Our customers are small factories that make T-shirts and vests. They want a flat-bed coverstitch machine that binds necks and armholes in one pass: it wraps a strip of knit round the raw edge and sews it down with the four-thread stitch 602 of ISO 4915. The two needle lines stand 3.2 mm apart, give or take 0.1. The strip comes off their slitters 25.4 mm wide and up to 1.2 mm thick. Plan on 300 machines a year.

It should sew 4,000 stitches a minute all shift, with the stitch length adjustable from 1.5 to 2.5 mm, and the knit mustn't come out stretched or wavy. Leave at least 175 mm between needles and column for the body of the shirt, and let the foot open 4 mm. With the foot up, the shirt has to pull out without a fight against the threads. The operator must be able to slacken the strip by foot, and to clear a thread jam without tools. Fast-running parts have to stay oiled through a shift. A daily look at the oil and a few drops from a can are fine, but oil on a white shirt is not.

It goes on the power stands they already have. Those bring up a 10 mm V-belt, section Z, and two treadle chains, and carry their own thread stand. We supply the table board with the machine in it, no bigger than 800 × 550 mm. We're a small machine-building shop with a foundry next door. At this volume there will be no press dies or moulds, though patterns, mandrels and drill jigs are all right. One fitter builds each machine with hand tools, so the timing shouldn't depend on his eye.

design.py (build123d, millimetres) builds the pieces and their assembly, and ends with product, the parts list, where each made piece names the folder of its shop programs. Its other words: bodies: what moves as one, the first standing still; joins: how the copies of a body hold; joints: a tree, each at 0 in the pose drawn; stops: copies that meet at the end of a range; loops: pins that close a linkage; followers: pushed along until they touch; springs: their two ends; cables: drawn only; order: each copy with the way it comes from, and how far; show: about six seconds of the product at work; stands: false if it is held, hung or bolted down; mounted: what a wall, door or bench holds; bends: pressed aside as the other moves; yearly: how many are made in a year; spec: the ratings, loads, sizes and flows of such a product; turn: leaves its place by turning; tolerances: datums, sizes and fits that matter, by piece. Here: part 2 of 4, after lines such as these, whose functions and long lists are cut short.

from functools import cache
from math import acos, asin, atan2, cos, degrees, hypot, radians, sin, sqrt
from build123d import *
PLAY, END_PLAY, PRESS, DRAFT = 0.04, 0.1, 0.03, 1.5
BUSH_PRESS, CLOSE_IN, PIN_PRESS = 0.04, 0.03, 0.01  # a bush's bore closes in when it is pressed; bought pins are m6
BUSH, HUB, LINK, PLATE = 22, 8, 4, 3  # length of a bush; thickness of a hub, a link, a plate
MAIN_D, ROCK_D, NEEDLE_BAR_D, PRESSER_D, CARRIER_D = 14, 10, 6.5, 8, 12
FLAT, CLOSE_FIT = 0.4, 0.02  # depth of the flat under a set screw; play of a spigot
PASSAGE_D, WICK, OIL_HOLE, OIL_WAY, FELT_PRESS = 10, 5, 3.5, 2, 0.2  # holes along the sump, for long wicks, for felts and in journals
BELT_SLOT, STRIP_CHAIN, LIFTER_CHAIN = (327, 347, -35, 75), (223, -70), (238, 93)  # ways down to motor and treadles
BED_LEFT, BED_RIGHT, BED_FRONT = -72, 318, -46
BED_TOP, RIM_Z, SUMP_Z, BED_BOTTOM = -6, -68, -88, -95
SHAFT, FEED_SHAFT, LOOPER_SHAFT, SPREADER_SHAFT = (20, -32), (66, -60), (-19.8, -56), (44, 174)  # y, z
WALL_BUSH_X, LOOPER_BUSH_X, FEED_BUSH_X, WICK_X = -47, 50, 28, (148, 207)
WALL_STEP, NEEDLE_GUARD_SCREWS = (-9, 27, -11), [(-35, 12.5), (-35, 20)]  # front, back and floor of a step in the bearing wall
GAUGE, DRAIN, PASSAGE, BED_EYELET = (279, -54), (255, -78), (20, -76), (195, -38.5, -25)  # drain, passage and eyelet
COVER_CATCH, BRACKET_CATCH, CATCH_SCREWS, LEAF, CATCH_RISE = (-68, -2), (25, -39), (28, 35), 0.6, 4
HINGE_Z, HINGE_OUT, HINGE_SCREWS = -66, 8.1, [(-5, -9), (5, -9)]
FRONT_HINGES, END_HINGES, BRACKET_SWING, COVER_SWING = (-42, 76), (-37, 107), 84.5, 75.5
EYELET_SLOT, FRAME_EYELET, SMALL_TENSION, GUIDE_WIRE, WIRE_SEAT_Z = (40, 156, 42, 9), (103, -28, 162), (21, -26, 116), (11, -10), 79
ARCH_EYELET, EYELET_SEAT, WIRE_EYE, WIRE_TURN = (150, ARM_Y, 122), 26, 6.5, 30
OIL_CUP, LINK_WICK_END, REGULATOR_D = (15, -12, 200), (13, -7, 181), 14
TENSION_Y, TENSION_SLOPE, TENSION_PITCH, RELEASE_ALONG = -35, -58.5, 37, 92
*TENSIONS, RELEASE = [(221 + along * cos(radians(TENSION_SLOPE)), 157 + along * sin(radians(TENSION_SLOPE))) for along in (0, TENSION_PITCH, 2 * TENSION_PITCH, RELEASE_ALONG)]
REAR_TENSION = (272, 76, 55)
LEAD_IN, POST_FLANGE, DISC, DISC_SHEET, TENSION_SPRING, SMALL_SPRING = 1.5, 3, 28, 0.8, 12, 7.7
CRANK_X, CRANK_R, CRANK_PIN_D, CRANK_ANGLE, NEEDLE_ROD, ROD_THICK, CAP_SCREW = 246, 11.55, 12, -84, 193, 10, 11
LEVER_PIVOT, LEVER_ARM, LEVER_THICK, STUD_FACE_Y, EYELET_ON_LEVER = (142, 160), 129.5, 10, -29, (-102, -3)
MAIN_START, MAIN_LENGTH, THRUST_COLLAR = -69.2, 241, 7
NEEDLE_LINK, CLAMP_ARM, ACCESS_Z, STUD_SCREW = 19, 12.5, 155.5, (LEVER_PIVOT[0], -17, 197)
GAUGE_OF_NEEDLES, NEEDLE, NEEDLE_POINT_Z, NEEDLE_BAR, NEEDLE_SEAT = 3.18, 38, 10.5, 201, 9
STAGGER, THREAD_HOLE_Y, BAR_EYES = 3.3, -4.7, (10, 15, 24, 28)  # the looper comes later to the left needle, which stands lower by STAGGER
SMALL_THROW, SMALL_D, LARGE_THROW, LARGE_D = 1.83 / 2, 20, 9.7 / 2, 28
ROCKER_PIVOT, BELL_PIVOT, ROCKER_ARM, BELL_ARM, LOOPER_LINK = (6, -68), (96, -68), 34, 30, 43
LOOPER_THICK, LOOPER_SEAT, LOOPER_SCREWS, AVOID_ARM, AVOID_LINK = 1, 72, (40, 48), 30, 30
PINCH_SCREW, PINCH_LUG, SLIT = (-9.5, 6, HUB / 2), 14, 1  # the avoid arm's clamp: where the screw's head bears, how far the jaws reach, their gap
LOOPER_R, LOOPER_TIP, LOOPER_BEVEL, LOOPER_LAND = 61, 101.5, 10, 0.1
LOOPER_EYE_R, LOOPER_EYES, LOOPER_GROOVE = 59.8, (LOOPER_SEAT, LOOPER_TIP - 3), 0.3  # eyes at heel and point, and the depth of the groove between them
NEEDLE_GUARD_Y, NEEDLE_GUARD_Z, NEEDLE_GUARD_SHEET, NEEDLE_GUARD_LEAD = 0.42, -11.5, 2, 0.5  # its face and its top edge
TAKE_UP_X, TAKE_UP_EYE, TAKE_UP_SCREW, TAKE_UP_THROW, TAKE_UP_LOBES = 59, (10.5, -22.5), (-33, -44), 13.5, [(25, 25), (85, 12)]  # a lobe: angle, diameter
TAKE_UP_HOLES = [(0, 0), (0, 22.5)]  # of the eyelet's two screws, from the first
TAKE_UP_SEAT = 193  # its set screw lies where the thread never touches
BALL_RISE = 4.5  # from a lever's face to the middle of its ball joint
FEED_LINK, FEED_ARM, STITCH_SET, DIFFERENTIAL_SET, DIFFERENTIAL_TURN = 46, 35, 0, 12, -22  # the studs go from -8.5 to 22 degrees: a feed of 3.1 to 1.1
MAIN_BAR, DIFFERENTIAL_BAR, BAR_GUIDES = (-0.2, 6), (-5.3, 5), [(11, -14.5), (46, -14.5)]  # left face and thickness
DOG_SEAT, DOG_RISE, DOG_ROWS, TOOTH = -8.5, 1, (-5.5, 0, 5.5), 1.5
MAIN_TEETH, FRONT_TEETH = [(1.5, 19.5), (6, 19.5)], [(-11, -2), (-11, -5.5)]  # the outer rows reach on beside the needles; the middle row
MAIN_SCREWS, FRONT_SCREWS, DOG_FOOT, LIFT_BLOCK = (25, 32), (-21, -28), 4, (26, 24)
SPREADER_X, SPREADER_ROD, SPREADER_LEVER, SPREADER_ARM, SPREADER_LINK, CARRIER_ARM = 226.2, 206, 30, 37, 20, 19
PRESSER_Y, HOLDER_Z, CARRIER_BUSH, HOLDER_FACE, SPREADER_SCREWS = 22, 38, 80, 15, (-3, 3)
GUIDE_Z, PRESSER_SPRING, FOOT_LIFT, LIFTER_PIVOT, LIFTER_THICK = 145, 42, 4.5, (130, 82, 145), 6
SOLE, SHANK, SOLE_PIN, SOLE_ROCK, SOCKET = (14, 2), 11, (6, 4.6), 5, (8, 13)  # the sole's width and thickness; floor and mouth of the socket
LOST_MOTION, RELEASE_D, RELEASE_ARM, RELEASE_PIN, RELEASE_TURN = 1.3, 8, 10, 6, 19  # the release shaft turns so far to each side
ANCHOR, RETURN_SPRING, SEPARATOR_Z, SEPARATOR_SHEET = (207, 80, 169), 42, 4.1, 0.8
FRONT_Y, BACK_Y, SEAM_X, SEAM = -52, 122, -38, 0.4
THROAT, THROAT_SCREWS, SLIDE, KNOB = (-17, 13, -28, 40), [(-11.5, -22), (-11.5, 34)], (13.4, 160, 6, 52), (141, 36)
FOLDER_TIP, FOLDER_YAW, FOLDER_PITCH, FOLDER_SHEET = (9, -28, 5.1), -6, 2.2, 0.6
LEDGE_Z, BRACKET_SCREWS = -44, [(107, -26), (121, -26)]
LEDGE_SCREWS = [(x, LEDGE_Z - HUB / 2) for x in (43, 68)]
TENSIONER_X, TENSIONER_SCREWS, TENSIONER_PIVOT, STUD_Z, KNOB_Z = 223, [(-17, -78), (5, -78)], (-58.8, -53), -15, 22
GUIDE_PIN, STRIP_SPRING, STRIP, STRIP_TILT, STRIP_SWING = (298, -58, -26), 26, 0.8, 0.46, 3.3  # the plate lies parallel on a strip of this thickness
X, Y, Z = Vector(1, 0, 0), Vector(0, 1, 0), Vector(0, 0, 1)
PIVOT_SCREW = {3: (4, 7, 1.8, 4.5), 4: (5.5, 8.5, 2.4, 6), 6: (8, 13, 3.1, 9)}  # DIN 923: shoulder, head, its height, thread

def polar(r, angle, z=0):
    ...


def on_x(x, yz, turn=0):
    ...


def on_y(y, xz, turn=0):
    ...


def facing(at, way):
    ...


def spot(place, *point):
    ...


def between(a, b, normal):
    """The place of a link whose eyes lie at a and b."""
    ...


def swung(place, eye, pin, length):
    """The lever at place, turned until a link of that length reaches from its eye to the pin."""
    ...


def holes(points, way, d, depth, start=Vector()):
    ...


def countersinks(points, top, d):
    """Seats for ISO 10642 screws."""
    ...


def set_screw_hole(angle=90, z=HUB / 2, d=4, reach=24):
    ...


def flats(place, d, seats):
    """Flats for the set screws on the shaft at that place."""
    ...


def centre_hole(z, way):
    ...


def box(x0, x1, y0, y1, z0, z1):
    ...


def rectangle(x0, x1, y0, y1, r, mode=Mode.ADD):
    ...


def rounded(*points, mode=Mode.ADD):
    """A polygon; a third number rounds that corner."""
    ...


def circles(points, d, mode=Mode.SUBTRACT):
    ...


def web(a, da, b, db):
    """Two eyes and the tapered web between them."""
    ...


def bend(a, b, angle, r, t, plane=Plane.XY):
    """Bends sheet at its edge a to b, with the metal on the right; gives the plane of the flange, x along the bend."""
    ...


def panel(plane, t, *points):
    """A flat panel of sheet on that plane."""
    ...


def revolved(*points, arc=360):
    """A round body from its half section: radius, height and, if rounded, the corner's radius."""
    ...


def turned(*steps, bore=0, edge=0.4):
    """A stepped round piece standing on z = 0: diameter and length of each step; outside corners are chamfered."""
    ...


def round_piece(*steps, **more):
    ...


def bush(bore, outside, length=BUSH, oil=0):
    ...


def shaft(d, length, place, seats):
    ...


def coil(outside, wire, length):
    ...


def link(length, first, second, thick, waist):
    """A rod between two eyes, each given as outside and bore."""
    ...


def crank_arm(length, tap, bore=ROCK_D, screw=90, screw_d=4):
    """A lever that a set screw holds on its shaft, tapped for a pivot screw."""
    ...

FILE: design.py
def make_looper_link():
    return link(LOOPER_LINK, (LARGE_D + 9, LARGE_D), (21, 14 - PRESS), 6, 10)

def make_bell_crank():
    with BuildPart() as crank:
        with BuildSketch():
            web((0, 0), 20, (0, ROCKER_ARM), 10)
            rectangle(0, BELL_ARM - 8, -5.5, 5.5, 0)
            circles([(0, 0)], ROCK_D)
            circles([(0, ROCKER_ARM)], 4)
        extrude(amount=10)
        holes([(BELL_ARM - 8, 0, 5)], -X, 6, 12)
        set_screw_hole(180, 5)
    return crank.part


def make_cross_shaft():
    with BuildPart() as pin:
        turned((ROCK_D - PLAY, BUSH + 10 + 2 * END_PLAY), (13, 3))
        flats(BELL, ROCK_D, [BELL_SEAT])
    return pin.part


def make_looper_rod():
    return link(BELL_PIVOT[0] - ROCKER_PIVOT[0], (18, 12 - PRESS), (18, 12 - PRESS), LINK, 7)


def make_ball_spacer():
    return ring(4.2, 6.5, BALL_RISE - 2.5)


def make_looper_rocker():
    seats = [tuple(polar(r, LOOPER_SEAT))[:2] for r in LOOPER_SCREWS]
    with BuildPart() as rocker:
        with BuildSketch():
            web((0, 0), 16, (0, ROCKER_ARM), 10)
            web((0, 0), 16, seats[1], 10)
            rounded((0, 0), seats[0], (0, ROCKER_ARM))
            circles([(0, 0)], 8.05)
            circles([(0, ROCKER_ARM)], 4)
        extrude(amount=HUB)
        countersinks(seats, HUB, 3)
    return rocker.part


def make_looper_clamp():
    """Two screws, turned from the front, draw it against the looper's shank."""
    with BuildPart() as clamp:
        with BuildSketch():
            rectangle(LOOPER_SCREWS[0] - 3.5, LOOPER_SCREWS[1] + 3.5, -3.5, 3.5, 3)
            circles([(r, 0) for r in LOOPER_SCREWS], 3)
        extrude(amount=PLATE)
    return clamp.part


def make_rocker_frame():
    drop = ROCKER_PIVOT[1] - LOOPER_SHAFT[1]
    with BuildPart() as frame:
        with BuildSketch():
            rounded((-10, drop - 7, 2), (10, drop - 7), (10, 10, 3), (-10, 10, 3))
            circles([(0, 0)], ROCK_D)
        extrude(amount=12)
        holes([(-10, drop, 6)], X, 6, 20)
        set_screw_hole(90, 6)
    return frame.part


def make_looper_shaft():
    return shaft(ROCK_D, 128, LOOPER_SHAFT_AT, [FRAME_SEAT])


def make_avoid_link():
    return link(AVOID_LINK, (SMALL_D + 8, SMALL_D), (10, 4.05), LINK, 7)


def avoid_arm_blank():
    jaw = PINCH_SCREW[1]
    with BuildPart() as arm:
        with BuildSketch():
            web((0, 0), ROCK_D + 6, (AVOID_ARM, 0), 10)
            rectangle(-PINCH_LUG, 0, -jaw, jaw, 1)
            circles([(0, 0)], ROCK_D)
            circles([(AVOID_ARM, 0)], 3)
        extrude(amount=HUB)
        holes([PINCH_SCREW], -Y, 4, 2 * jaw)
        holes([PINCH_SCREW], -Y, 4.5, jaw)
    return arm.part


def make_avoid_arm():
    """Its slit hub is clamped on the looper shaft, at the angle that sets the looper to the needles."""
    with BuildPart() as arm:
        add(avoid_arm_blank())
        add(box(-PINCH_LUG, 0, -SLIT / 2, SLIT / 2, 0, HUB), mode=Mode.SUBTRACT)
    return arm.part


def looper_blank():
    """The blade is an arc about the rocker's pivot; the forked shank draws out upward when its screws are slack."""
    heel, neck, tip, top, low = LOOPER_SEAT - 4, LOOPER_SEAT + 5, LOOPER_TIP, LOOPER_R, LOOPER_R - 2.6
    with BuildPart() as blank:
        with BuildSketch():
            with BuildLine():
                RadiusArc(polar(top, tip), polar(top, heel), top)
                Polyline(polar(top, heel), polar(36, heel - 2), polar(36, neck + 1), polar(low, neck))
                RadiusArc(polar(low, neck), polar(low, tip - 3.2), -low)
                Polyline(polar(low, tip - 3.2), polar(top - 0.4, tip), polar(top, tip))
            make_face()
            with Locations(polar(LOOPER_SCREWS[1] - 8, LOOPER_SEAT)):
                SlotCenterToCenter(16, 3.2, rotation=LOOPER_SEAT, mode=Mode.SUBTRACT)
            circles([polar(LOOPER_EYE_R, angle) for angle in LOOPER_EYES], 0.8)
        extrude(amount=LOOPER_THICK)
        with BuildSketch(Plane.XY.offset(LOOPER_THICK)):  # the thread lies in this groove
            with BuildLine(mode=Mode.PRIVATE) as track:
                CenterArc((0, 0), LOOPER_EYE_R, LOOPER_EYES[0], LOOPER_EYES[1] - LOOPER_EYES[0])
            SlotArc(track.edge(), 1)
        extrude(amount=-LOOPER_GROOVE, mode=Mode.SUBTRACT)
    return blank.part


def make_looper():
    """The point is bevelled on its back. It passes about 0.05 behind the needles."""
    with BuildPart() as looper:
        add(looper_blank())
        split(bisect_by=Plane(polar(LOOPER_R, LOOPER_TIP, LOOPER_THICK - LOOPER_LAND), z_dir=polar(sin(radians(LOOPER_BEVEL)), LOOPER_TIP - 90, cos(radians(LOOPER_BEVEL)))))
    return looper.part


def needle_guard_blank():
    """Drawn from the front. It stands behind the needles, under the looper's path, and is set to them in its slot."""
    t, r, top = NEEDLE_GUARD_SHEET, 3, NEEDLE_GUARD_Z
    knee = WALL_STEP[2] - r
    (x, first), (_, last) = ((x + 26, y - NEEDLE_GUARD_Y - t - r) for x, y in NEEDLE_GUARD_SCREWS)
    with BuildPart() as guard:
        panel(Plane.XY, t, (3.2, top, 0.5), (-3, top), (-20.3, top - 6, 1), (-20.3, knee), (-26, knee), (-26, top - 12, 3), (-18, top - 12, 3), (-6, top - 7, 3), (3.2, top - 7, 1))
        flange = bend((-26, knee), (-20.3, knee), -90, r, t)
        panel(flange, t, (0, 0), (5.7, 0), (5.7, last + 5, 3), (x - 4.5, last + 5, 3), (x - 4.5, first - 4.5, 2), (0, first - 4.5, 1))
        with BuildSketch(flange):
            with Locations((x, (first + last) / 2)):
                SlotCenterToCenter(last - first + 1.2, 3.4, rotation=90)
        extrude(amount=t, mode=Mode.SUBTRACT)
    return guard.part


def make_needle_guard():
    """A bevel on its top edge leads a bent needle back."""
    t, top, lead = NEEDLE_GUARD_SHEET, NEEDLE_GUARD_Z, NEEDLE_GUARD_LEAD
    with BuildPart() as guard:
        add(needle_guard_blank())
        with BuildSketch(Plane.YZ):
            rounded((top, t - lead), (top, t), (top - lead * sqrt(3), t))
        extrude(amount=8, both=True, mode=Mode.SUBTRACT)
    return guard.part


# ---- Feed

SLOT_CENTRE = Vector(SHAFT) - Vector(FEED_SHAFT)
FEED_PIVOT = (FEED_SHAFT[0], FEED_SHAFT[1] + FEED_ARM)
DIFFERENTIAL_PIN = tuple(Vector(FEED_SHAFT) + SLOT_CENTRE.rotate(Axis.Z, DIFFERENTIAL_TURN))[:2]


def make_feed_shaft():
    return shaft(ROCK_D, 114, FEED_SHAFT_AT, FEED_SEATS)


def make_slotted_arm():
    with BuildPart() as arm:
        with BuildSketch():
            with BuildLine(mode=Mode.PRIVATE) as track:
                CenterArc(SLOT_CENTRE, FEED_LINK, -12.5, 38.5)
            SlotArc(track.edge(), 13)
            web((0, 0), 20, SLOT_CENTRE + polar(FEED_LINK, -12.5), 13)
            SlotArc(track.edge(), 5.2, mode=Mode.SUBTRACT)  # for a DIN 508 T-nut, size 5
            circles([(0, 0)], ROCK_D)
        extrude(amount=HUB)
        set_screw_hole(0)
    return arm.part


def make_ferrule():
    return round_piece((9, 1), (6 - PLAY, LINK + END_PLAY), bore=4.1, edge=0.2)


def make_stitch_link():
    return link(FEED_LINK, (SMALL_D + 8, SMALL_D), (11, 6), LINK, 7)


def make_differential_link():
    return link(FEED_LINK, (10, 4.05), (11, 6), LINK, 7)


def make_feed_rocker():
    return crank_arm(FEED_ARM, 4, screw=270)


def make_lift_block():
    """It runs on the lift eccentric, and slides in the fork of the main feed bar."""
    with BuildPart() as block:
        with BuildSketch():
            RectangleRounded(LIFT_BLOCK[0], LIFT_BLOCK[1] - PLAY, 4)
            circles([(0, 0)], SMALL_D)
        extrude(amount=MAIN_BAR[1])
    return block.part


def make_main_feed_bar():
    (y, z), half = (SHAFT[0], SHAFT[1] + SMALL_THROW), LIFT_BLOCK[1] / 2
    back, low = FEED_PIVOT[0] + 7, FEED_PIVOT[1] - 7
    with BuildPart() as bar:
        with BuildSketch():
            rounded((5, DOG_SEAT, 1), (5, z + half, 1), (y + 18, z + half, 4.5), (y + 18, z - half, 4.5), (9, z - half, 1), (9, z - half - 6, 1), (43, z - half - 6, 8),
                    (52, low, 8), (back, low, 6), (back, low + 14, 6), (60, low + 14, 5), (53, DOG_SEAT, 3))
            with Locations(*BAR_GUIDES):
                SlotOverall(7, 4.05, mode=Mode.SUBTRACT)
            circles([FEED_PIVOT], 5.55)
        extrude(amount=MAIN_BAR[1])
        holes([(y, DOG_SEAT, MAIN_BAR[1] / 2) for y in MAIN_SCREWS], -Y, 3, 8.5)
    return bar.part

def make_differential_bar():
    with BuildPart() as bar:
        with BuildSketch():  # it dips under looper and needles
            rounded((52, -9.5, 2), (5.5, -9.5, 1), (5.5, -20, 1), (-6, -20, 1), (-6, DOG_SEAT, 1), (-33, DOG_SEAT, 1), (-33, -17, 2), (-14, -17, 3), (-7, -25, 3), (7, -25, 3), (12, -21.5), (52, -21.5, 2))
            circles([*BAR_GUIDES, DIFFERENTIAL_PIN], 3)
        extrude(amount=DIFFERENTIAL_BAR[1])
        holes([(y, DOG_SEAT, DIFFERENTIAL_BAR[1] / 2) for y in FRONT_SCREWS], -Y, 3, 10)
    return bar.part


def dog(teeth, screws, bar):
    """The outer rows stand out over the looper."""
    ((front, back), middle), top, half = teeth, DOG_RISE - DOG_SEAT, DOG_ROWS[2] + 1.5
    ends = [*middle, *(y + side for y in screws for side in (-4.5, 4.5))]
    with BuildPart() as piece:
        add([box(-half, half, min(ends), max(ends), 0, DOG_FOOT), *(box(x - 1.5, x + 1.5, *middle, DOG_FOOT, top) for x in DOG_ROWS)])
        add([box(x - 1.5, x + 1.5, front, back, DOG_FOOT + 1, top) for x in DOG_ROWS[::2]])
        with BuildSketch(Plane.YZ):
            for k in range(round((back - front) / TOOTH)):
                y = front + (k + 0.5) * TOOTH
                rounded((y, top - 0.6), (y + 0.6, top), (y - 0.6, top))
        extrude(amount=half, both=True, mode=Mode.SUBTRACT)
        countersinks([(bar[0] + bar[1] / 2, y) for y in screws], DOG_FOOT, 3)
    return piece.part


def make_main_dog():
    return dog(MAIN_TEETH, MAIN_SCREWS, MAIN_BAR)


def make_differential_dog():
    return dog(FRONT_TEETH, FRONT_SCREWS, DIFFERENTIAL_BAR)


# ---- Spreader and presser

def make_spreader_rod():
    return link(SPREADER_ROD, (LARGE_D + 9, LARGE_D), (11, 5.55), 6, 9)


def make_spreader_lever():
    return crank_arm(SPREADER_LEVER, 4, screw=270, screw_d=5)


def make_spreader_shaft():
    return shaft(ROCK_D, 264, SPREADER_SHAFT_AT, SPREADER_SEATS)


def make_spreader_arm():
    end = SPREADER_ARM - BALL_RISE
    with BuildPart() as arm:
        with BuildSketch():
            Circle(10)
            rounded((0, -7), (end, -4), (end, 4), (0, 7))
            circles([(0, 0)], ROCK_D)
        extrude(amount=HUB)
        holes([(end, 0, HUB / 2)], -X, 4, 13)
        set_screw_hole(270, d=5)
    return arm.part


def make_spreader_link():
    with BuildPart() as rod:
        with BuildSketch():
            web((0, 0), 17, (SPREADER_LINK, 0), 17)
            circles([(0, 0), (SPREADER_LINK, 0)], 12 - PRESS)
        extrude(amount=LINK)
    return rod.part


def make_carrier_crank():
    return crank_arm(CARRIER_ARM, 4, CARRIER_D, 60)


def make_carrier():
    """Its two flats time the spreader."""
    with BuildPart() as tube:
        turned((CARRIER_D - PLAY, CARRIER_BUSH + 2 * (HUB + END_PLAY)), bore=PRESSER_D + 0.05)
        flats(HOLDER, CARRIER_D, CARRIER_SEATS)
    return tube.part


def make_carrier_bush():
    return bush(CARRIER_D, 16, CARRIER_BUSH)


def make_spreader_holder():
    with BuildPart() as holder:
        with BuildSketch():
            Circle(11)
            rectangle(0, HOLDER_FACE, -6, 6, 0)
            circles([(0, 0)], CARRIER_D)
        extrude(amount=HUB)
        holes([(HOLDER_FACE, y, HUB / 2) for y in SPREADER_SCREWS], -X, 2.5, 7.5)
        set_screw_hole(240)
    return holder.part


def make_spreader():
    """The hook is an arc about the presser bar, and sweeps across in front of the needles."""
    t, root, tip = 1.2, HOLDER_FACE + 2.4, -57
    high = HOLDER_Z + HUB - 9 - 2 * t
    with BuildPart() as spreader:
        with BuildSketch():
            with BuildLine():
                Polyline(polar(25.5, -12), (22, -3.5), (root, -3.5), (root, 3.5), (24, 3.5), polar(28.5, 3))
                RadiusArc(polar(28.5, 3), polar(28.5, tip + 4), 28.5)
                Polyline(polar(28.5, tip + 4), polar(28.2, tip), polar(27.4, tip), polar(26.8, tip + 5), polar(25.5, tip + 3))
                RadiusArc(polar(25.5, tip + 3), polar(25.5, -12), -25.5)
            make_face()
        extrude(amount=t)
        panel(bend((root, -3.5), (root, 3.5), 90, t, t), t, (0, 0), (7, 0), (7, high - 12), (9.5, high - 8), (9.5, high, 1), (-2.5, high, 1), (-2.5, high - 8), (0, high - 12))
        holes([(root, y, HOLDER_Z + HUB / 2 - 9) for y in SPREADER_SCREWS], -X, 2.7, 3)
    return spreader.part


def make_presser_bar():
    return shaft(PRESSER_D, 200, PRESSER_BAR, PRESSER_SEATS)


def make_presser_guide():
    with BuildPart() as guide:
        with BuildSketch():
            Circle(9)
            rectangle(-5.5, 5.5, 0, 20, 0)
            circles([(0, 0)], PRESSER_D)
        extrude(amount=10)
        holes([(0, 20, 5)], -Y, 6 - PIN_PRESS, 13)
        set_screw_hole(180, 5)
    return guide.part


def make_presser_spring():
    return coil(12, 1.5, PRESSER_SPRING)


def make_regulator():
    with BuildPart() as screw:
        turned((REGULATOR_D, 30), (18, 5), bore=PRESSER_D + 0.1, edge=0.6)
    return screw.part


def make_presser_foot():
    """The sole is flat over both dogs, and rocks on a pin through its two ears."""
    (wide, t), (y, z) = SOLE, SOLE_PIN
    with BuildPart() as foot:
        with BuildSketch(Plane.YZ):
            rounded((-15.5, 1.8), (-12.5, 0, 3), (27, 0, 1), (27, t), (y + 3.5, t, 2.6), (y + 2.5, z + 2.5, 2.4), (y - 2.5, z + 2.5, 2.4), (y - 3.5, t, 2.6), (-12, t, 4), (-15.5, 3.4))
        extrude(amount=wide / 2, both=True)
        add(box(-(SHANK + END_PLAY) / 2, (SHANK + END_PLAY) / 2, y - 7, y + 7, t, 10), mode=Mode.SUBTRACT)
        holes([(0, 0)], Z, 6, t)
        holes([(-wide / 2, y, z)], X, 2 + END_PLAY, wide)
    return foot.part


def make_foot_shank():
    """Its underside stops the sole both ways. The socket is 0.5 deeper than the lift, and one screw holds the foot."""
    (y, z), (floor, mouth), back = SOLE_PIN, SOCKET, PRESSER_Y + 7.5
    with BuildPart() as shank:
        with BuildSketch(Plane.YZ):
            rounded((y - 2.7, 2.25), (back, 4, 1), (back, mouth, 1), (PRESSER_Y - 6.5, mouth, 1), (PRESSER_Y - 8, z + 2.4, 3.2), (y - 2.7, z + 2.4, 2))
            circles([SOLE_PIN], 2 - PIN_PRESS)
        extrude(amount=SHANK / 2, both=True)
        holes([(0, PRESSER_Y, floor)], Z, PRESSER_D, mouth - floor)
        holes([(0, PRESSER_Y, sum(SOCKET) / 2)], Y, 3, 8)
    return shank.part


def make_lifter_lever():
    """Its finger stands clear under the lifter pin while the machine sews. The tail takes the treadle chain and the return spring,
    and turns the release crank."""
    arm, finger = LIFTER_PIVOT[0], -3 - LOST_MOTION
    with BuildPart() as lever:
        with BuildSketch():
            rounded((0, -11), (0, 11), (15 - arm, finger, 10), (-7 - arm, finger, 2), (-7 - arm, finger - 8, 4))
            web((0, 0), 22, polar(TAIL_LENGTH, TAIL_TURN), 14)
            circles([(0, 0)], 8.05)
            circles([polar((LIFTER_CHAIN[0] - arm) / cos(radians(TAIL_TURN)), TAIL_TURN)], 6)
            circles([Vector(TAIL_ANCHOR.X, 6).rotate(Axis.Z, TAIL_TURN)], 2.5)
            with Locations(polar(TAIL_LENGTH - 0.3, TAIL_TURN)):
                SlotCenterToCenter(1.2, 5.7, rotation=TAIL_TURN, mode=Mode.SUBTRACT)
        extrude(amount=LIFTER_THICK)
    return lever.part


def make_return_spring():
    return coil(7.5, 0.9, RETURN_SPRING)


def make_release_crank():
    return crank_arm(RELEASE_ARM, 4, RELEASE_D, 270)


def make_release_shaft():
    """It runs through the column; a pin in its head shifts the separator, and a flat times the crank to that pin."""
    r, length = (RELEASE_D - PLAY) / 2, LIFTER_PIVOT[1] - TENSION_Y + 1.5
    with BuildPart() as spindle:
        revolved((0, 0), (r, 0), (r, length), (8.5, length), (8.5, length + 2.5), (0, length + 2.5))
        holes([(RELEASE_PIN, 0, length)], Z, 2 - PIN_PRESS, 2.5)
        centre_hole(0, Z)
        flats(RELEASE_SHAFT, RELEASE_D, [RELEASE_SEAT])
    return spindle.part


def make_separator():
    """It slides on the flanges of the three front posts, and a tongue goes in between each pair of discs"""
    t, root, tip, travel = SEPARATOR_SHEET, 20, DISC / 2 + 0.4, SEPARATOR_TRAVEL
    riser = 1.5 + DISC_Z + END_PLAY / 2 - SEPARATOR_Z - 3 * t
    with BuildPart() as strip:
        with BuildSketch():
            rectangle(-9, RELEASE_ALONG + 7, -9, 9, 4)
            for x in (k * TENSION_PITCH for k in range(3)):
                with Locations((x + 0.1 + travel / 2, 0)):
                    SlotCenterToCenter(travel, 9.2, mode=Mode.SUBTRACT)
                rounded((x, -3), (x + root + 1, -3, 0.4), (x + root + 1, -2, 0.4), (x + root, -2), (x + root, 2), (x + root + 1, 2, 0.4), (x + root + 1, 3, 0.4), (x, 3), mode=Mode.SUBTRACT)
            with Locations((RELEASE_ALONG + travel / 2, RELEASE_PIN - 0.15)):
                SlotCenterToCenter(0.8, 2.2, rotation=90, mode=Mode.SUBTRACT)
        extrude(amount=t)
        for x in (k * TENSION_PITCH + root for k in range(3)):
            upright = bend((x, -2), (x, 2), 90, t, t)
            panel(upright, t, (0, 0), (4, 0), (4, riser), (0, riser))
            panel(bend((0, riser), (4, riser), -90, t, t, upright), t, (0, 0), (4, 0), (4, root - tip - 3 * t, 1.9), (0, root - tip - 3 * t, 1.9))
    return strip.part


# ---- Tensions and thread guides

def make_tension_post():
    with BuildPart() as post:
        turned((5, 9), (9, POST_FLANGE), (5, 23), edge=0.5)
        add(box(-3, 3, -0.5, 0.5, 30.5 + POST_FLANGE, 40), mode=Mode.SUBTRACT)  # for a screwdriver
    return post.part


def dish(outside, bore, t):
    flat, rim = 0.4 * outside, polar(0.12 * outside, 30)
    with BuildPart() as disc:
        revolved((bore / 2, 0), (flat, 0, 2 + t), (flat + rim.X, rim.Y), (flat + rim.X - t / 2, rim.Y + t * cos(radians(30))), (flat - t * 0.268, t, 2), (bore / 2, t))
    return disc.part


def make_tension_disc():
    return dish(DISC, 5.5, DISC_SHEET)


def make_small_disc():
    return dish(16, 4.2, DISC_SHEET)


def make_tension_spring():
    return coil(8, 0.7, TENSION_SPRING)


def make_small_spring():
    return coil(6, 0.5, SMALL_SPRING)


def make_tension_nut():
    with BuildPart() as thumb_nut:
        turned((9, 3), (13, 4), bore=5, edge=0.5)
        holes([(0, 0, 5)], X, 2, 7)  # for the insert that brakes it on the thread
    return thumb_nut.part


def make_tension_support():
    with BuildPart() as support:
        with BuildSketch():
            rectangle(-12, 2 * TENSION_PITCH + 26, -11, 11, 5)
            circles([(k * TENSION_PITCH, 0) for k in range(3)], 5.5)
            circles([(RELEASE_ALONG, 0)], RELEASE_D + 0.5)
        extrude(amount=1.5)
    return support.part


def make_lead_in():
    with BuildPart() as strip:
        panel(Plane.XY, LEAD_IN, (-6, -5.5, 5), (26, -3.5), (26, 3.5), (-6, 5.5, 5))
        tip = bend((26, 3.5), (26, -3.5), 35, 10, LEAD_IN)
        panel(tip, LEAD_IN, (0, 0), (7, 0), (7, 14, 3), (0, 14, 3))
        holes([(0, 0)], Z, 5.5, LEAD_IN)
        holes([tip.from_local_coords((3.5, v)) for v in (5.5, 10.5)], tip.z_dir, 2.5, LEAD_IN)
    return strip.part


def eyelet(reach, back, bore, rise):
    """A strip under a screw, with its end bent up to an eye."""
    with BuildPart() as strip:
        panel(Plane.XY, 1, (-back, -4, 3), (reach, -2.5), (reach, 2.5), (-back, 4, 3))
        tip = bend((reach, 2.5), (reach, -2.5), 90, 1, 1)
        panel(tip, 1, (0, 0), (5, 0), (5, rise + 2.5, 2), (0, rise + 2.5, 2))
        holes([(0, 0)], Z, bore, 1)
        holes([tip.from_local_coords((2.5, rise))], tip.z_dir, 2, 1)
    return strip.part


def make_tension_eyelet():
    return eyelet(17, 5, 5.5, 4)


def make_frame_eyelet():
    return eyelet(10, 9, 3.4, 4)


def make_small_eyelet():
    return eyelet(10, 5, 3.2, 4)


def make_take_up_eyelet():
    """Its two eyes hold the looper thread across the rim of the take-up"""
    eye = (28 - TAKE_UP_EYE[0] + TAKE_UP_SCREW[0], TAKE_UP_EYE[1] - TAKE_UP_SCREW[1] - 2)
    with BuildPart() as fork:
        panel(Plane.XY, 1, (0, -5), (5, -5, 3), (5, 28), (0, 28))
        side = bend((5, 28), (5, 22), 90, 1, 1)
        panel(side, 1, (0, 0), (6, 0), (6, 14, 5), (-12.5, 23.5, 3), (-19, 23.5, 3), (-19, 16.5, 3), (0, 6, 3))
        holes([side.from_local_coords(eye)], side.z_dir, 2, 1)
        mirror(about=Plane.YZ)
        holes(TAKE_UP_HOLES, Z, 3.4, 1)
    return fork.part


def make_bar_eyelet():
    with BuildPart() as strip:
        with BuildSketch():
            web((0, 0), 7, (BAR_EYES[-1], 0), 5)
            circles([(0, 0)], 3.4)
            circles([(x, 0) for x in BAR_EYES], 2)
        extrude(amount=1.2)
    return strip.part


def make_lever_eyelet():
    with BuildPart() as pin:
        Cylinder(1.5, 36, align=(Align.CENTER, Align.CENTER, Align.MIN))
        holes([(-2, 0, z) for z in (30, 33.5)], X, 1.2, 4)
    return pin.part


def make_guide_wire():
    with BuildPart() as wire:
        with BuildLine():
            FilletPolyline((0, 0, 0), (0, 0, -65), (WIRE_EYE + 2.5, 0, -65), radius=4.5)
        with BuildSketch():
            Circle(1.5)
        sweep()
        holes([(WIRE_EYE, 0, -68)], Z, 1.2, 6)
    return wire.part


# ---- Binding attachments

KNUCKLES = (FRONT_HINGES[0] + 10.6, FRONT_HINGES[1] - 10.1)


def make_swing_bracket():
    """Drawn from the front: its own z points to the operator."""
    t, (a, b), tip = 2, KNUCKLES, THROAT[0] + 0.2
    with BuildPart() as bracket:
        panel(Plane.XY, t, (SEAM_X + 0.5, -3.5), (tip - 2, -3.5), (tip - 2, -6), (tip, -6), (tip, -2 * t), (41, -2 * t), (41, -6), (80, -50, 3), (80, -58, 3),
              (b, -58), (b, HINGE_Z), (b - 14, HINGE_Z), (b - 14, -58), (a + 14, -58), (a + 14, HINGE_Z), (a, HINGE_Z), (a, -58), (SEAM_X + 0.5, -58))
        deep = THROAT[2] - FRONT_Y - 2 * t
        panel(bend((tip, -2 * t), (41, -2 * t), -90, t, t), t, (0, 0), (41 - tip, 0), (41 - tip, 2), (THROAT[1] + 5 - tip, deep), (0, deep))
        for x in (a + 14, b):
            bend((x, HINGE_Z), (x - 14, HINGE_Z), 270, 2.15, t)
        countersinks(LEDGE_SCREWS, t, 3)
        holes([(BRACKET_CATCH[0], 0, FRONT_Y + t - BRACKET_CATCH[1])], -Y, 4, t)
    return bracket.part


def make_ledge():
    front = FRONT_Y + 2
    with BuildPart() as ledge:
        with BuildSketch():
            rounded((37, front), (128, front, 2), (128, -18, 3), (99, -18, 3), (92, front + 6.5, 8), (37, front + 6.5))
            circles(BRACKET_SCREWS, 3)
        extrude(amount=HUB)
        holes([(x, front, HUB / 2) for x, _ in LEDGE_SCREWS], Y, 3, 6.5)
    return ledge.part


def make_folder():
    """The strip, 25.4 wide, runs between a tapered channel and its sheath, and turns over the slanted beak, round the cloth's edge.
    Its own z points to the operator."""
    t, r, tip, neck, end, high, mouth = FOLDER_SHEET, 1.4, 1.7, 135, 166, 13.5, 14
    length = hypot(neck, high - tip)
    hem = hypot(length - 20, 4)
    with BuildPart() as folder:
        panel(Plane.XY, t, (0, 0), (end, 0), (end, mouth), (neck + 2, mouth), (neck + 2, high - 3), (neck + 0.3, high - 3), (neck, high), (0, tip))
        panel(bend((neck + 2, mouth), (end, mouth), 90, r, t), t, (0, 0), (end - neck - 2, 0), (end - neck - 2, 6, 2), (0, 6))
        flange = bend((0, tip), (neck, high), -90, r, t)
        panel(flange, t, (0, 0), (length, 0), (length, 1), (20, 5), (-12, 9))
        sheath = bend((20, 5), (length, 1), 180, 0.8, t, flange)
        panel(sheath, t, (0, 0), (hem, 0), (hem, 7.1), (0, 7.1))
        panel(bend((0, 7.1), (hem, 7.1), 90, r, t, sheath), t, (0, 0), (hem, 0), (hem, 9, 1), (0, 2.5))  # 1.5 off the channel at the beak, 5.5 at the mouth
        mirror(about=Plane.XZ)
        with BuildSketch():
            with Locations((150, 0)):
                SlotOverall(20, 3)
        extrude(amount=t, mode=Mode.SUBTRACT)
    return folder.part


def make_folder_bracket():
    """It leans over to the back of the folder's mouth, and its finger stiffens the channel from inside"""
    t = PLATE
    with BuildPart() as bracket:
        panel(Plane.XY, t, (-14, 2 * t), (14, 2 * t), (14, 19, 3), (-14, 19, 3))
        upright = bend((14, 2 * t), (-14, 2 * t), 90, t, t)
        panel(upright, t, (0, 0), (28, 0), (28, 5), (-20, 25, 3), (-20, 37, 3), (48, 40, 3), (48, 52, 3), (-20, 59), (-47, 60, 3), (-47, 15, 6), (0, 2))
        with BuildSketch(upright):
            with Locations((-32, 49)):
                SlotOverall(21, 4)
        with BuildSketch():  # slots set the binding's edge to the needles
            with Locations(*[spot(FOLDER_BRACKET.inverse(), *p, LEDGE_Z) for p in BRACKET_SCREWS]):
                SlotOverall(6.4, 3.4)
        extrude(amount=t, mode=Mode.SUBTRACT)
    return bracket.part


def make_tensioner_base():
    """Drawn from the front."""
    ear, top = 5.1 - PLATE, GUIDE_PIN[2] - 2 * PLATE
    with BuildPart() as base:
        panel(Plane.XY, PLATE, (-14, 48, 3), (-14, -20), (-16.5, -68), (-24, -72, 3), (-24, -85, 3), (12, -85, 3), (12, -70, 3), (ear, -68), (ear, -42), (82, -42, 3), (82, top), (22, top), (22, 48, 3))
        panel(bend((26, top), (82, top), 90, PLATE, PLATE), PLATE, (0, 0), (56, 0), (56, 13, 5), (0, 17, 3))
        panel(bend((ear, -46), (ear, -60), 90, PLATE, PLATE), PLATE, (0, 0), (14, 0), (14, 13, 4), (0, 13, 4))
        holes(TENSIONER_SCREWS, Z, 4.5, PLATE)
        holes([(0, STUD_Z)], Z, 5, PLATE)
        holes([(ear, TENSIONER_PIVOT[1], BED_FRONT - TENSIONER_PIVOT[0])], X, 6, 10)
        holes([(GUIDE_PIN[0] - TENSIONER_X, GUIDE_PIN[2], BED_FRONT - GUIDE_PIN[1])], -Y, 4, PLATE)
    return base.part


def make_tension_plate():
    with BuildPart() as plate:
        panel(Plane.XY, PLATE, (-13, -26, 3), (22, -26), (22, 25), (-13, 25, 3))
        panel(bend((22, 25), (22, -26), 35, PLATE, PLATE), PLATE, (0, 0), (51, 0), (51, 11, 4), (0, 11, 4))
        holes([(0, 0)], Z, 3.4, PLATE)
        add(Solid.make_cone(3.36, 0, 3.36), mode=Mode.SUBTRACT)
    return plate.part


def make_tensioner_arm():
    """Drawn from the right about its pivot; the treadle chain hangs in its tail."""
    knob, stud = KNOB_Z - TENSIONER_PIVOT[1], STUD_Z - TENSIONER_PIVOT[1]
    with BuildPart() as arm:
        with BuildSketch():
            rounded((-4, knob + 5, 2), (-4, 9, 5), (-18, 4, 3), (-18, -5, 3), (-4, -8, 3), (1, -14, 1), (9.1, -14), (9.1, -11), (6.5, -8), (6.5, 6, 3), (4, 14), (4, knob - 9), (6, knob - 5), (6, knob + 5))
            circles([(0, 0)], 8.05)
            circles([(-12, 0)], 4.5)
        extrude(amount=10)
        holes([(-5, knob, 5)], X, 3.4, 12)
        holes([(-5, stud, 5)], X, 6.5, 12)
    return arm.part


def make_strip_spring():
    return coil(9, 0.8, STRIP_SPRING)


def make_guide_pin():
    return round_piece((4, 83))


def make_pin_sleeve():
    """The second guide pin is screwed in from above, and locked by a set screw from below"""
    with BuildPart() as sleeve:
        turned((14, 14))
        holes([(3, 0)], Z, 4.1, 14)
        holes([(-3, 0)], Z, 4, 14)
        holes([(3, 0, 7)], -Y, 3, 8)
    return sleeve.part

# ---- Bought parts

@cache
def screw(kind, d, length):
    """Its origin lies where the head bears; the shank points down."""
    shank = [(d / 2, -length + d / 10), (0.4 * d, -length), (0, -length)]
    with BuildPart() as piece:
        if kind == "DIN923":
            shoulder, head, high, thread = PIVOT_SCREW[d]
            neck = -length - END_PLAY
            revolved((0, high), (head / 2, high, 0.8), (head / 2, 0), (shoulder / 2, 0), (shoulder / 2, neck), (d / 2, neck), (d / 2, neck - thread), (0, neck - thread))
            add(box(-head, head, -d / 8, d / 8, high / 2, high), mode=Mode.SUBTRACT)
        elif kind in ("ISO7045", "TAPPING"):
            head, high = {2.5: (5, 2.1), 3: (5.6, 2.4), 4: (8, 3.1), 4.2: (8, 3.5)}[d]
            revolved((0, high), (head / 2, high, 0.55 * high), (head / 2, 0), (d / 2, 0), *(shank if kind == "ISO7045" else [(d / 2, 3.4 - length), (0, -length)]))
            add([box(-a, a, -b, b, high / 2, high) for a, b in ((0.45 * d, 0.1 * d), (0.1 * d, 0.45 * d))], mode=Mode.SUBTRACT)
        else:
            high = d * (kind == "ISO4762")
            head = {"ISO4762": [(0.75 * d + 0.5, d), (0.75 * d + 0.5, 0), (d / 2, 0)], "ISO10642": [(1.12 * d, 0), (d / 2, -0.62 * d)]}.get(kind, [(d / 2, 0)])
            revolved((0, high), *head, *shank)
            with BuildSketch(Plane.XY.offset(high)):
                RegularPolygon(0.4 * d if high else 0.27 * d, 6)
            extrude(amount=-0.4 * d, mode=Mode.SUBTRACT)
    return piece.part


def nut(d, flats, high, dome=0):
    with BuildPart() as piece:
        with BuildSketch():
            RegularPolygon(flats / 2, 6, major_radius=False)
        extrude(amount=high)
        if dome:
            revolved((0, high), (2.6, high), (2.6, dome, 2.5), (0, dome))
        holes([(0, 0)], Z, d, high + 1.2 * bool(dome))
    return piece.part


def ring(bore, outside, high):
    return coil(outside, (outside - bore) / 2, high)


def ball_joint(bore, outside, ball, wide, race):
    """Ball and race of an ISO 12240 spherical plain bearing, about their middle."""
    with BuildPart() as inner:
        Sphere(ball / 2 - 0.02)
        Box(ball, ball, wide, mode=Mode.INTERSECT)
        Cylinder(bore / 2, wide, mode=Mode.SUBTRACT)
    with BuildPart() as outer:
        Cylinder(outside / 2, race)
        Sphere(ball / 2, mode=Mode.SUBTRACT)
    return inner.part, outer.part


def make_rocker_spring():
    """DIN 137 A8, 1.7 high when free and 0.9 when fitted; it holds the looper rocker square on its frame."""
    with BuildPart() as washer:
        with BuildSketch(Plane.XZ):
            with Locations((0, 48)):
                Circle(48)
                Circle(47.5, mode=Mode.SUBTRACT)
        extrude(amount=9, both=True)
        add(ring(8.4, 15, 2), mode=Mode.INTERSECT)
    return washer.part


def make_slot_nut():
    """DIN 508, M4 for a slot of 5; z = 0 is the face that bears."""
    with BuildPart() as piece:
        add([box(-4.5, 4.5, -4.5, 4.5, -3, 0), box(-2.3, 2.3, -4.5, 4.5, 0, 3.5)])
        holes([(0, 0, -3)], Z, 4, 6.5)
    return piece.part


def felt(hole, length):
    return round_piece((hole + FELT_PRESS, length), edge=0.2)


def make_isolator():
    with BuildPart() as mount:
        revolved((0, -25), (3, -25), (3, -15), (10, -15), (10, 0), (3, 0), (3, 10), (0, 10))
    return mount.part


def plug(d, length, head, high):
    with BuildPart() as piece:
        revolved((0, -length), (d / 2, -length), (d / 2, 0), (head / 2, 0), (head / 2, high, 1), (0, high))
        with BuildSketch(Plane.XY.offset(high)):
            RegularPolygon(0.29 * d, 6) if d < 16 else Circle(6.5)
        extrude(amount=-high + 1, mode=Mode.SUBTRACT)
    return piece.part


# ---- Where the links and levers stand

def eccentric_at(x, phase, throw, hub=-1):
    """x is the face between hub and journal; hub is the side on which the hub lies."""
    return on_x(x + hub * HUB, SHAFT, phase) * Pos(throw, 0) * Rot(90 + 90 * hub, 0, 0)


def centre(place, x):
    return Vector(x, place.position.Y, place.position.Z)


CRANK = on_x(CRANK_X, SHAFT, CRANK_ANGLE)
CRANK_PIN = spot(CRANK, CRANK_R, 0)
LEVER_BALL = Vector(CRANK_X, 0, CRANK_PIN.Z + sqrt(NEEDLE_ROD ** 2 - CRANK_PIN.Y ** 2))
ROD = between(CRANK_PIN, LEVER_BALL, X)
LEVER = on_y(0, LEVER_PIVOT, degrees(atan2(LEVER_BALL.Z - LEVER_PIVOT[1], CRANK_X - LEVER_PIVOT[0])))
LEVER_PIN = spot(LEVER, -LEVER_ARM, 0, LEVER_THICK / 2)
CLAMP_PIN = Vector(CLAMP_ARM, LEVER_PIN.Y, LEVER_PIN.Z - sqrt(NEEDLE_LINK ** 2 - (LEVER_PIN.X - CLAMP_ARM) ** 2))
CLAMP = Pos(0, 0, CLAMP_PIN.Z - HUB / 2)
BAR_Z = NEEDLE_POINT_Z + NEEDLE
NEEDLE_HEAD = Pos(0, 0, BAR_Z - NEEDLE_SEAT)
MAIN_SHAFT = on_x(MAIN_START, SHAFT)
NEEDLES = [Pos(-GAUGE_OF_NEEDLES / 2, 0, NEEDLE_POINT_Z - STAGGER), Pos(GAUGE_OF_NEEDLES / 2, 0, NEEDLE_POINT_Z)]
HANDWHEEL, COUPLING = on_x(329, SHAFT), on_x(160, SHAFT, 90)

STITCH_ECCENTRIC, LIFT_ECCENTRIC = eccentric_at(-56, -110, SMALL_THROW, 1), eccentric_at(sum(MAIN_BAR) + PLAY, 90, SMALL_THROW, 1)
FEED_COLLAR = on_x(DIFFERENTIAL_BAR[0] - PLAY - THRUST_COLLAR, SHAFT)
AVOID_ECCENTRIC, TAKE_UP = eccentric_at(36.7, 13, SMALL_THROW), on_x(TAKE_UP_X - HUB / 2, SHAFT)
LOOPER_ECCENTRIC, LOOPER_COLLAR = eccentric_at(BELL_PIVOT[0] + BELL_ARM - 3.1, 53, LARGE_THROW), on_x(BELL_PIVOT[0] + BELL_ARM + 3.1, SHAFT)
SPREADER_ECCENTRIC, TAKE_UP_EYELET = eccentric_at(SPREADER_X - END_PLAY, -110, LARGE_THROW), Pos(TAKE_UP_X, *TAKE_UP_SCREW)

ROCKER_Y = LOOPER_SHAFT[0] + 10
LOOPER_PIN = centre(LOOPER_ECCENTRIC, BELL_PIVOT[0] + BELL_ARM)
BELL_BALL = Vector(LOOPER_PIN.X, ROCKER_Y + 5, LOOPER_PIN.Z - sqrt(LOOPER_LINK ** 2 - (LOOPER_PIN.Y - ROCKER_Y - 5) ** 2))
BELL_TURN = degrees(atan2(BELL_BALL.Z - BELL_PIVOT[1], BELL_ARM))
BELL, ROCKER = on_y(ROCKER_Y + 10, BELL_PIVOT, BELL_TURN), on_y(ROCKER_Y + HUB, ROCKER_PIVOT, BELL_TURN)
ROCKER_WASHER = ROCKER * Rot(180, 0, 0)
ROCKER_FRAME, LOOPER_SHAFT_AT = on_x(ROCKER_PIVOT[0] - 6, LOOPER_SHAFT), on_x(WALL_BUSH_X - 4, LOOPER_SHAFT)
AVOID_PIN = centre(AVOID_ECCENTRIC, LOOPER_BUSH_X - HUB - END_PLAY)
AVOID = swung(on_x(AVOID_PIN.X, LOOPER_SHAFT, -10), (AVOID_ARM, 0), AVOID_PIN, AVOID_LINK)

STITCH_PIN, STITCH_EYE = centre(STITCH_ECCENTRIC, WALL_BUSH_X - HUB - END_PLAY), SLOT_CENTRE + polar(FEED_LINK, STITCH_SET)
STITCH_ARM = swung(on_x(STITCH_PIN.X, FEED_SHAFT), STITCH_EYE, STITCH_PIN, FEED_LINK)
DIFFERENTIAL_ARM = on_x(DIFFERENTIAL_BAR[0] - 5.1 - HUB, FEED_SHAFT, DIFFERENTIAL_TURN)
STITCH_STUD = STITCH_ARM * Pos(STITCH_EYE) * Rot(0, 0, STITCH_SET) * Rot(180, 0, 0)
DIFFERENTIAL_STUD = DIFFERENTIAL_ARM * Pos(SLOT_CENTRE + polar(FEED_LINK, DIFFERENTIAL_SET, HUB)) * Rot(0, 0, DIFFERENTIAL_SET)
FEED_ROCKER, FEED_SHAFT_AT = on_x(sum(MAIN_BAR) + END_PLAY / 2, FEED_SHAFT, 90), on_x(STITCH_PIN.X, FEED_SHAFT)

SPREADER_PIN = centre(SPREADER_ECCENTRIC, SPREADER_X + 6 + END_PLAY / 2)
SPREADER_CRANK = swung(on_x(SPREADER_PIN.X, SPREADER_SHAFT, 180), (SPREADER_LEVER, 0), SPREADER_PIN, SPREADER_ROD)
SPREADER_SHAFT_AT = on_x(-CARRIER_ARM - HUB / 2, SPREADER_SHAFT)
HANGING_ARM = Pos(-CARRIER_ARM - HUB / 2 - SPREADER_PIN.X, 0) * SPREADER_CRANK * Rot(0, 0, 85)
ARM_BALL = HANGING_ARM * Pos(SPREADER_ARM, 0, HUB / 2) * Rot(0, 90, 0)
CARRIER_CRANK = swung(Pos(0, PRESSER_Y, HOLDER_Z + HUB + CARRIER_BUSH + 2 * END_PLAY) * Rot(0, 0, 180), (CARRIER_ARM, 0, HUB + BALL_RISE), ARM_BALL.position, SPREADER_LINK)
HOLDER = Pos(0, 0, HOLDER_Z - CARRIER_CRANK.position.Z) * CARRIER_CRANK * Rot(0, 0, 146)
SMALL_BALLS = [ROCKER * Pos(0, ROCKER_ARM, HUB + BALL_RISE), BELL * Pos(0, ROCKER_ARM, 10 + BALL_RISE), CARRIER_CRANK * Pos(CARRIER_ARM, 0, HUB + BALL_RISE), ARM_BALL]
LOOPER_ROD = between(SMALL_BALLS[0].position, SMALL_BALLS[1].position, -Y)
BALL_LINK = between(SMALL_BALLS[2].position, SMALL_BALLS[3].position, Z)
PRESSER_GUIDE, PRESSER_BAR = Pos(0, PRESSER_Y, GUIDE_Z - 5), Pos(0, PRESSER_Y, DOG_RISE + SOCKET[0])

TO_LIFTER, TENSION_ROW = Vector(LIFTER_PIVOT[::2]) - Vector(RELEASE), on_y(TENSION_Y, TENSIONS[0], TENSION_SLOPE)
RELEASE_CRANK = on_y(LIFTER_PIVOT[1], RELEASE, degrees(atan2(TO_LIFTER.Y, TO_LIFTER.X)) - RELEASE_TURN)
RELEASE_SHAFT = on_y(LIFTER_PIVOT[1], RELEASE, TENSION_SLOPE + 90 - RELEASE_TURN)
SEPARATOR_PIN, SEPARATOR_TRAVEL = RELEASE_SHAFT * Pos(RELEASE_PIN, 0, LIFTER_PIVOT[1] - TENSION_Y + 1.6), 2 * RELEASE_PIN * sin(radians(RELEASE_TURN))
LIFTER, TAIL_PIN = on_y(LIFTER_PIVOT[1] + LIFTER_THICK + END_PLAY / 2, LIFTER_PIVOT[::2]), spot(RELEASE_CRANK, RELEASE_ARM, 0)
TAIL_LENGTH, TAIL_TURN = (TAIL_PIN - Vector(LIFTER_PIVOT)).length, degrees(atan2(TAIL_PIN.Z - LIFTER_PIVOT[2], TAIL_PIN.X - LIFTER_PIVOT[0]))
TAIL = LIFTER * Rot(0, 0, TAIL_TURN)
TAIL_ANCHOR = spot(TAIL.inverse(), ANCHOR)
LIFTER_SPRING = TAIL * facing((TAIL_ANCHOR.X, TAIL_ANCHOR.Y - 2, LIFTER_THICK / 2), -Y)

ROCK_BUSHES = [on_x(WALL_BUSH_X, LOOPER_SHAFT, 90), on_x(LOOPER_BUSH_X, LOOPER_SHAFT, 90), on_x(WALL_BUSH_X, FEED_SHAFT), on_x(FEED_BUSH_X, FEED_SHAFT),  # y points up the oil hole
               on_y(ROCKER_Y - END_PLAY, BELL_PIVOT), on_x(-14.9, SPREADER_SHAFT), on_x(SPREADER_PIN.X - END_PLAY - BUSH, SPREADER_SHAFT), on_y(BUSH / 2, LEVER_PIVOT)]
LINK_WICK = facing(LINK_WICK_END, Vector(OIL_CUP) + Z * 2 - Vector(LINK_WICK_END))
CATCHES = [Pos(*COVER_CATCH, WALL_STEP[2]), Pos(*BRACKET_CATCH, BED_TOP - LEAF) * Rot(0, 0, 90)]
END_COVER = Plane((SEAM_X, 0, 0), -Y, -X).location
COVER_PIN = spot(END_COVER.inverse() * CATCHES[0], 0, 0, LEAF + CATCH_RISE)

COLLARS = [on_x(WALL_BUSH_X - HUB - END_PLAY, LOOPER_SHAFT) * Pos(0, 0, BUSH + HUB + 2 * END_PLAY), on_x(FEED_BUSH_X + BUSH + END_PLAY, FEED_SHAFT),
           on_y(BUSH / 2 + END_PLAY + HUB, LEVER_PIVOT, 90)]
POSTS = [*(on_y(TENSION_Y - 1.5, p) for p in TENSIONS), Plane(REAR_TENSION, -X, Y).location]  # lead-in and eyelet lie under each post's flange
POST_ANGLES = [(58, 175)] * 3 + [(130, 15)]  # of lead-in and eyelet
DISC_Z = LEAD_IN + 1 + POST_FLANGE + DISC_SHEET
EYELETS = [on_y(FRAME_EYELET[1], FRAME_EYELET[::2], 90), on_y(BED_EYELET[1], BED_EYELET[::2], 180), Pos(ARCH_EYELET) * Rot(180, 0, 0)]
SMALL_POST = on_y(SMALL_TENSION[1], SMALL_TENSION[::2])
HINGES = [*(on_y(BED_FRONT, (x, HINGE_Z)) for x in FRONT_HINGES), *(Plane((BED_LEFT, y, HINGE_Z), -Y, -X).location for y in END_HINGES)]
FOLDER = Pos(FOLDER_TIP) * Rot(0, 0, FOLDER_YAW) * on_y(0, (0, 0), FOLDER_PITCH)
FOLDER_BRACKET = Pos(*FOLDER_TIP[:2], LEDGE_Z) * Rot(0, 0, FOLDER_YAW) * Pos(104, 0)
TENSIONER = on_y(BED_FRONT, (TENSIONER_X, 0))
PIN_SLEEVE = Pos(GUIDE_PIN) * Rot(0, 0, -60) * Pos(-3, 0, 2)
SECOND_PIN = PIN_SLEEVE * Pos(-3, 0, 7)
STRIP_ARM = on_x(TENSIONER_X - 5, TENSIONER_PIVOT, -STRIP_TILT)
STRIP_PLATE = STRIP_ARM * on_x(TENSIONER_X - 5, TENSIONER_PIVOT).inverse() * TENSIONER * Pos(0, KNOB_Z, PLATE + STRIP)
STRIP_SEAT = Vector(TENSIONER_X, spot(STRIP_ARM, -4, STUD_Z - TENSIONER_PIVOT[1]).Y, STUD_Z)
TENSION_NUTS = [*(post * Pos(0, 0, DISC_Z + DISC_SHEET + TENSION_SPRING) for post in POSTS), facing(STRIP_SEAT - Y * STRIP_SPRING, -Y)]


def seat(hub, angle, z=HUB / 2, throw=0):
    """Where a set screw's line crosses the axis of a shaft that has a flat for it; x points to the screw."""
    return hub * Pos(-throw, 0, z) * Rot(0, 0, angle)


MAIN_SEATS = [*(seat(hub, 0, throw=SMALL_THROW) for hub in (STITCH_ECCENTRIC, LIFT_ECCENTRIC, AVOID_ECCENTRIC)), seat(LOOPER_ECCENTRIC, 0, throw=LARGE_THROW),
              seat(TAKE_UP, TAKE_UP_SEAT), seat(COUPLING, 0, 6)]
CRANK_SEATS = [seat(COUPLING, 0, 18), seat(SPREADER_ECCENTRIC, 0, throw=LARGE_THROW), seat(HANDWHEEL, 90, 38)]
FRAME_SEAT, FEED_SEATS = seat(ROCKER_FRAME, 90, 6), [seat(FEED_ROCKER, 270), seat(DIFFERENTIAL_ARM, 0), seat(STITCH_ARM, 0)]
SPREADER_SEATS, BAR_SEATS = [seat(SPREADER_CRANK, 270), seat(HANGING_ARM, 270)], [seat(CLAMP, 180), seat(NEEDLE_HEAD, 0, NEEDLE_SEAT + 4)]
PRESSER_SEATS = [seat(PRESSER_GUIDE, 180, 5), seat(PRESSER_BAR, 90, (SOCKET[1] - SOCKET[0]) / 2)]
RELEASE_SEAT = seat(RELEASE_CRANK, 270)
BELL_SEAT, CARRIER_SEATS = seat(BELL, 180, 5), [seat(CARRIER_CRANK, 60), seat(HOLDER, 240)]


def grub(hub, shaft_d, angle=90, z=HUB / 2, length=5, off=0):
    """The place of a set screw whose tip bears on the shaft."""
    return hub * facing(polar((shaft_d - PLAY) / 2 + length - off, angle, z), polar(1, angle))


def on_flats(seats, shaft_d, length=5):
    return [grub(place, shaft_d, 0, 0, length, FLAT) for place in seats]


def pivot(at, way, length):
    """The place of a pivot screw whose shoulder seats on a face."""
    return facing(Vector(at) + way * (length + END_PLAY), way)


# Each row: the screw, the body that it belongs to, the copy after which it goes in, its places.
# Thread lock goes on every screw of a moving body, on the shoulder screws, and on the lever eyelet and the guide wire.
SCREWS = [
    ("ISO4026 M5x6", "wheel", "Shaft wick-1", [MAIN_SHAFT * facing((0, 0, 0), -Z), MAIN_SHAFT * Pos(0, 0, MAIN_LENGTH)]),
    ("ISO4026 M4x5", "wheel", "@main shaft", [*on_flats([MAIN_SEATS[k] for k in (1, 2, 4)], MAIN_D), grub(FEED_COLLAR, MAIN_D, z=THRUST_COLLAR / 2)]),
    ("ISO4026 M4x5", "wheel", "Small eccentric-1", on_flats(MAIN_SEATS[:1], MAIN_D)),
    ("ISO4026 M4x10", "wheel", "@main shaft", [*on_flats(MAIN_SEATS[3:4], MAIN_D, 10), grub(LOOPER_COLLAR, MAIN_D, z=THRUST_COLLAR / 2, length=10)]),
    ("ISO4026 M4x10", "wheel", "Large eccentric-2", on_flats(CRANK_SEATS[1:2], MAIN_D, 10)),
    ("ISO4026 M6x6", "wheel", "Crankshaft-1", on_flats([MAIN_SEATS[5], CRANK_SEATS[0]], MAIN_D, 6)),
    ("ISO4026 M6x6", "wheel", "Handwheel-1", [grub(HANDWHEEL, MAIN_D, 0, 38, 6), *on_flats(CRANK_SEATS[2:], MAIN_D, 6)]),
    ("ISO4762 M4x20", "needle rod", "@needle rod", [ROD * facing((10, y, 0), X) for y in (-CAP_SCREW, CAP_SCREW)]),
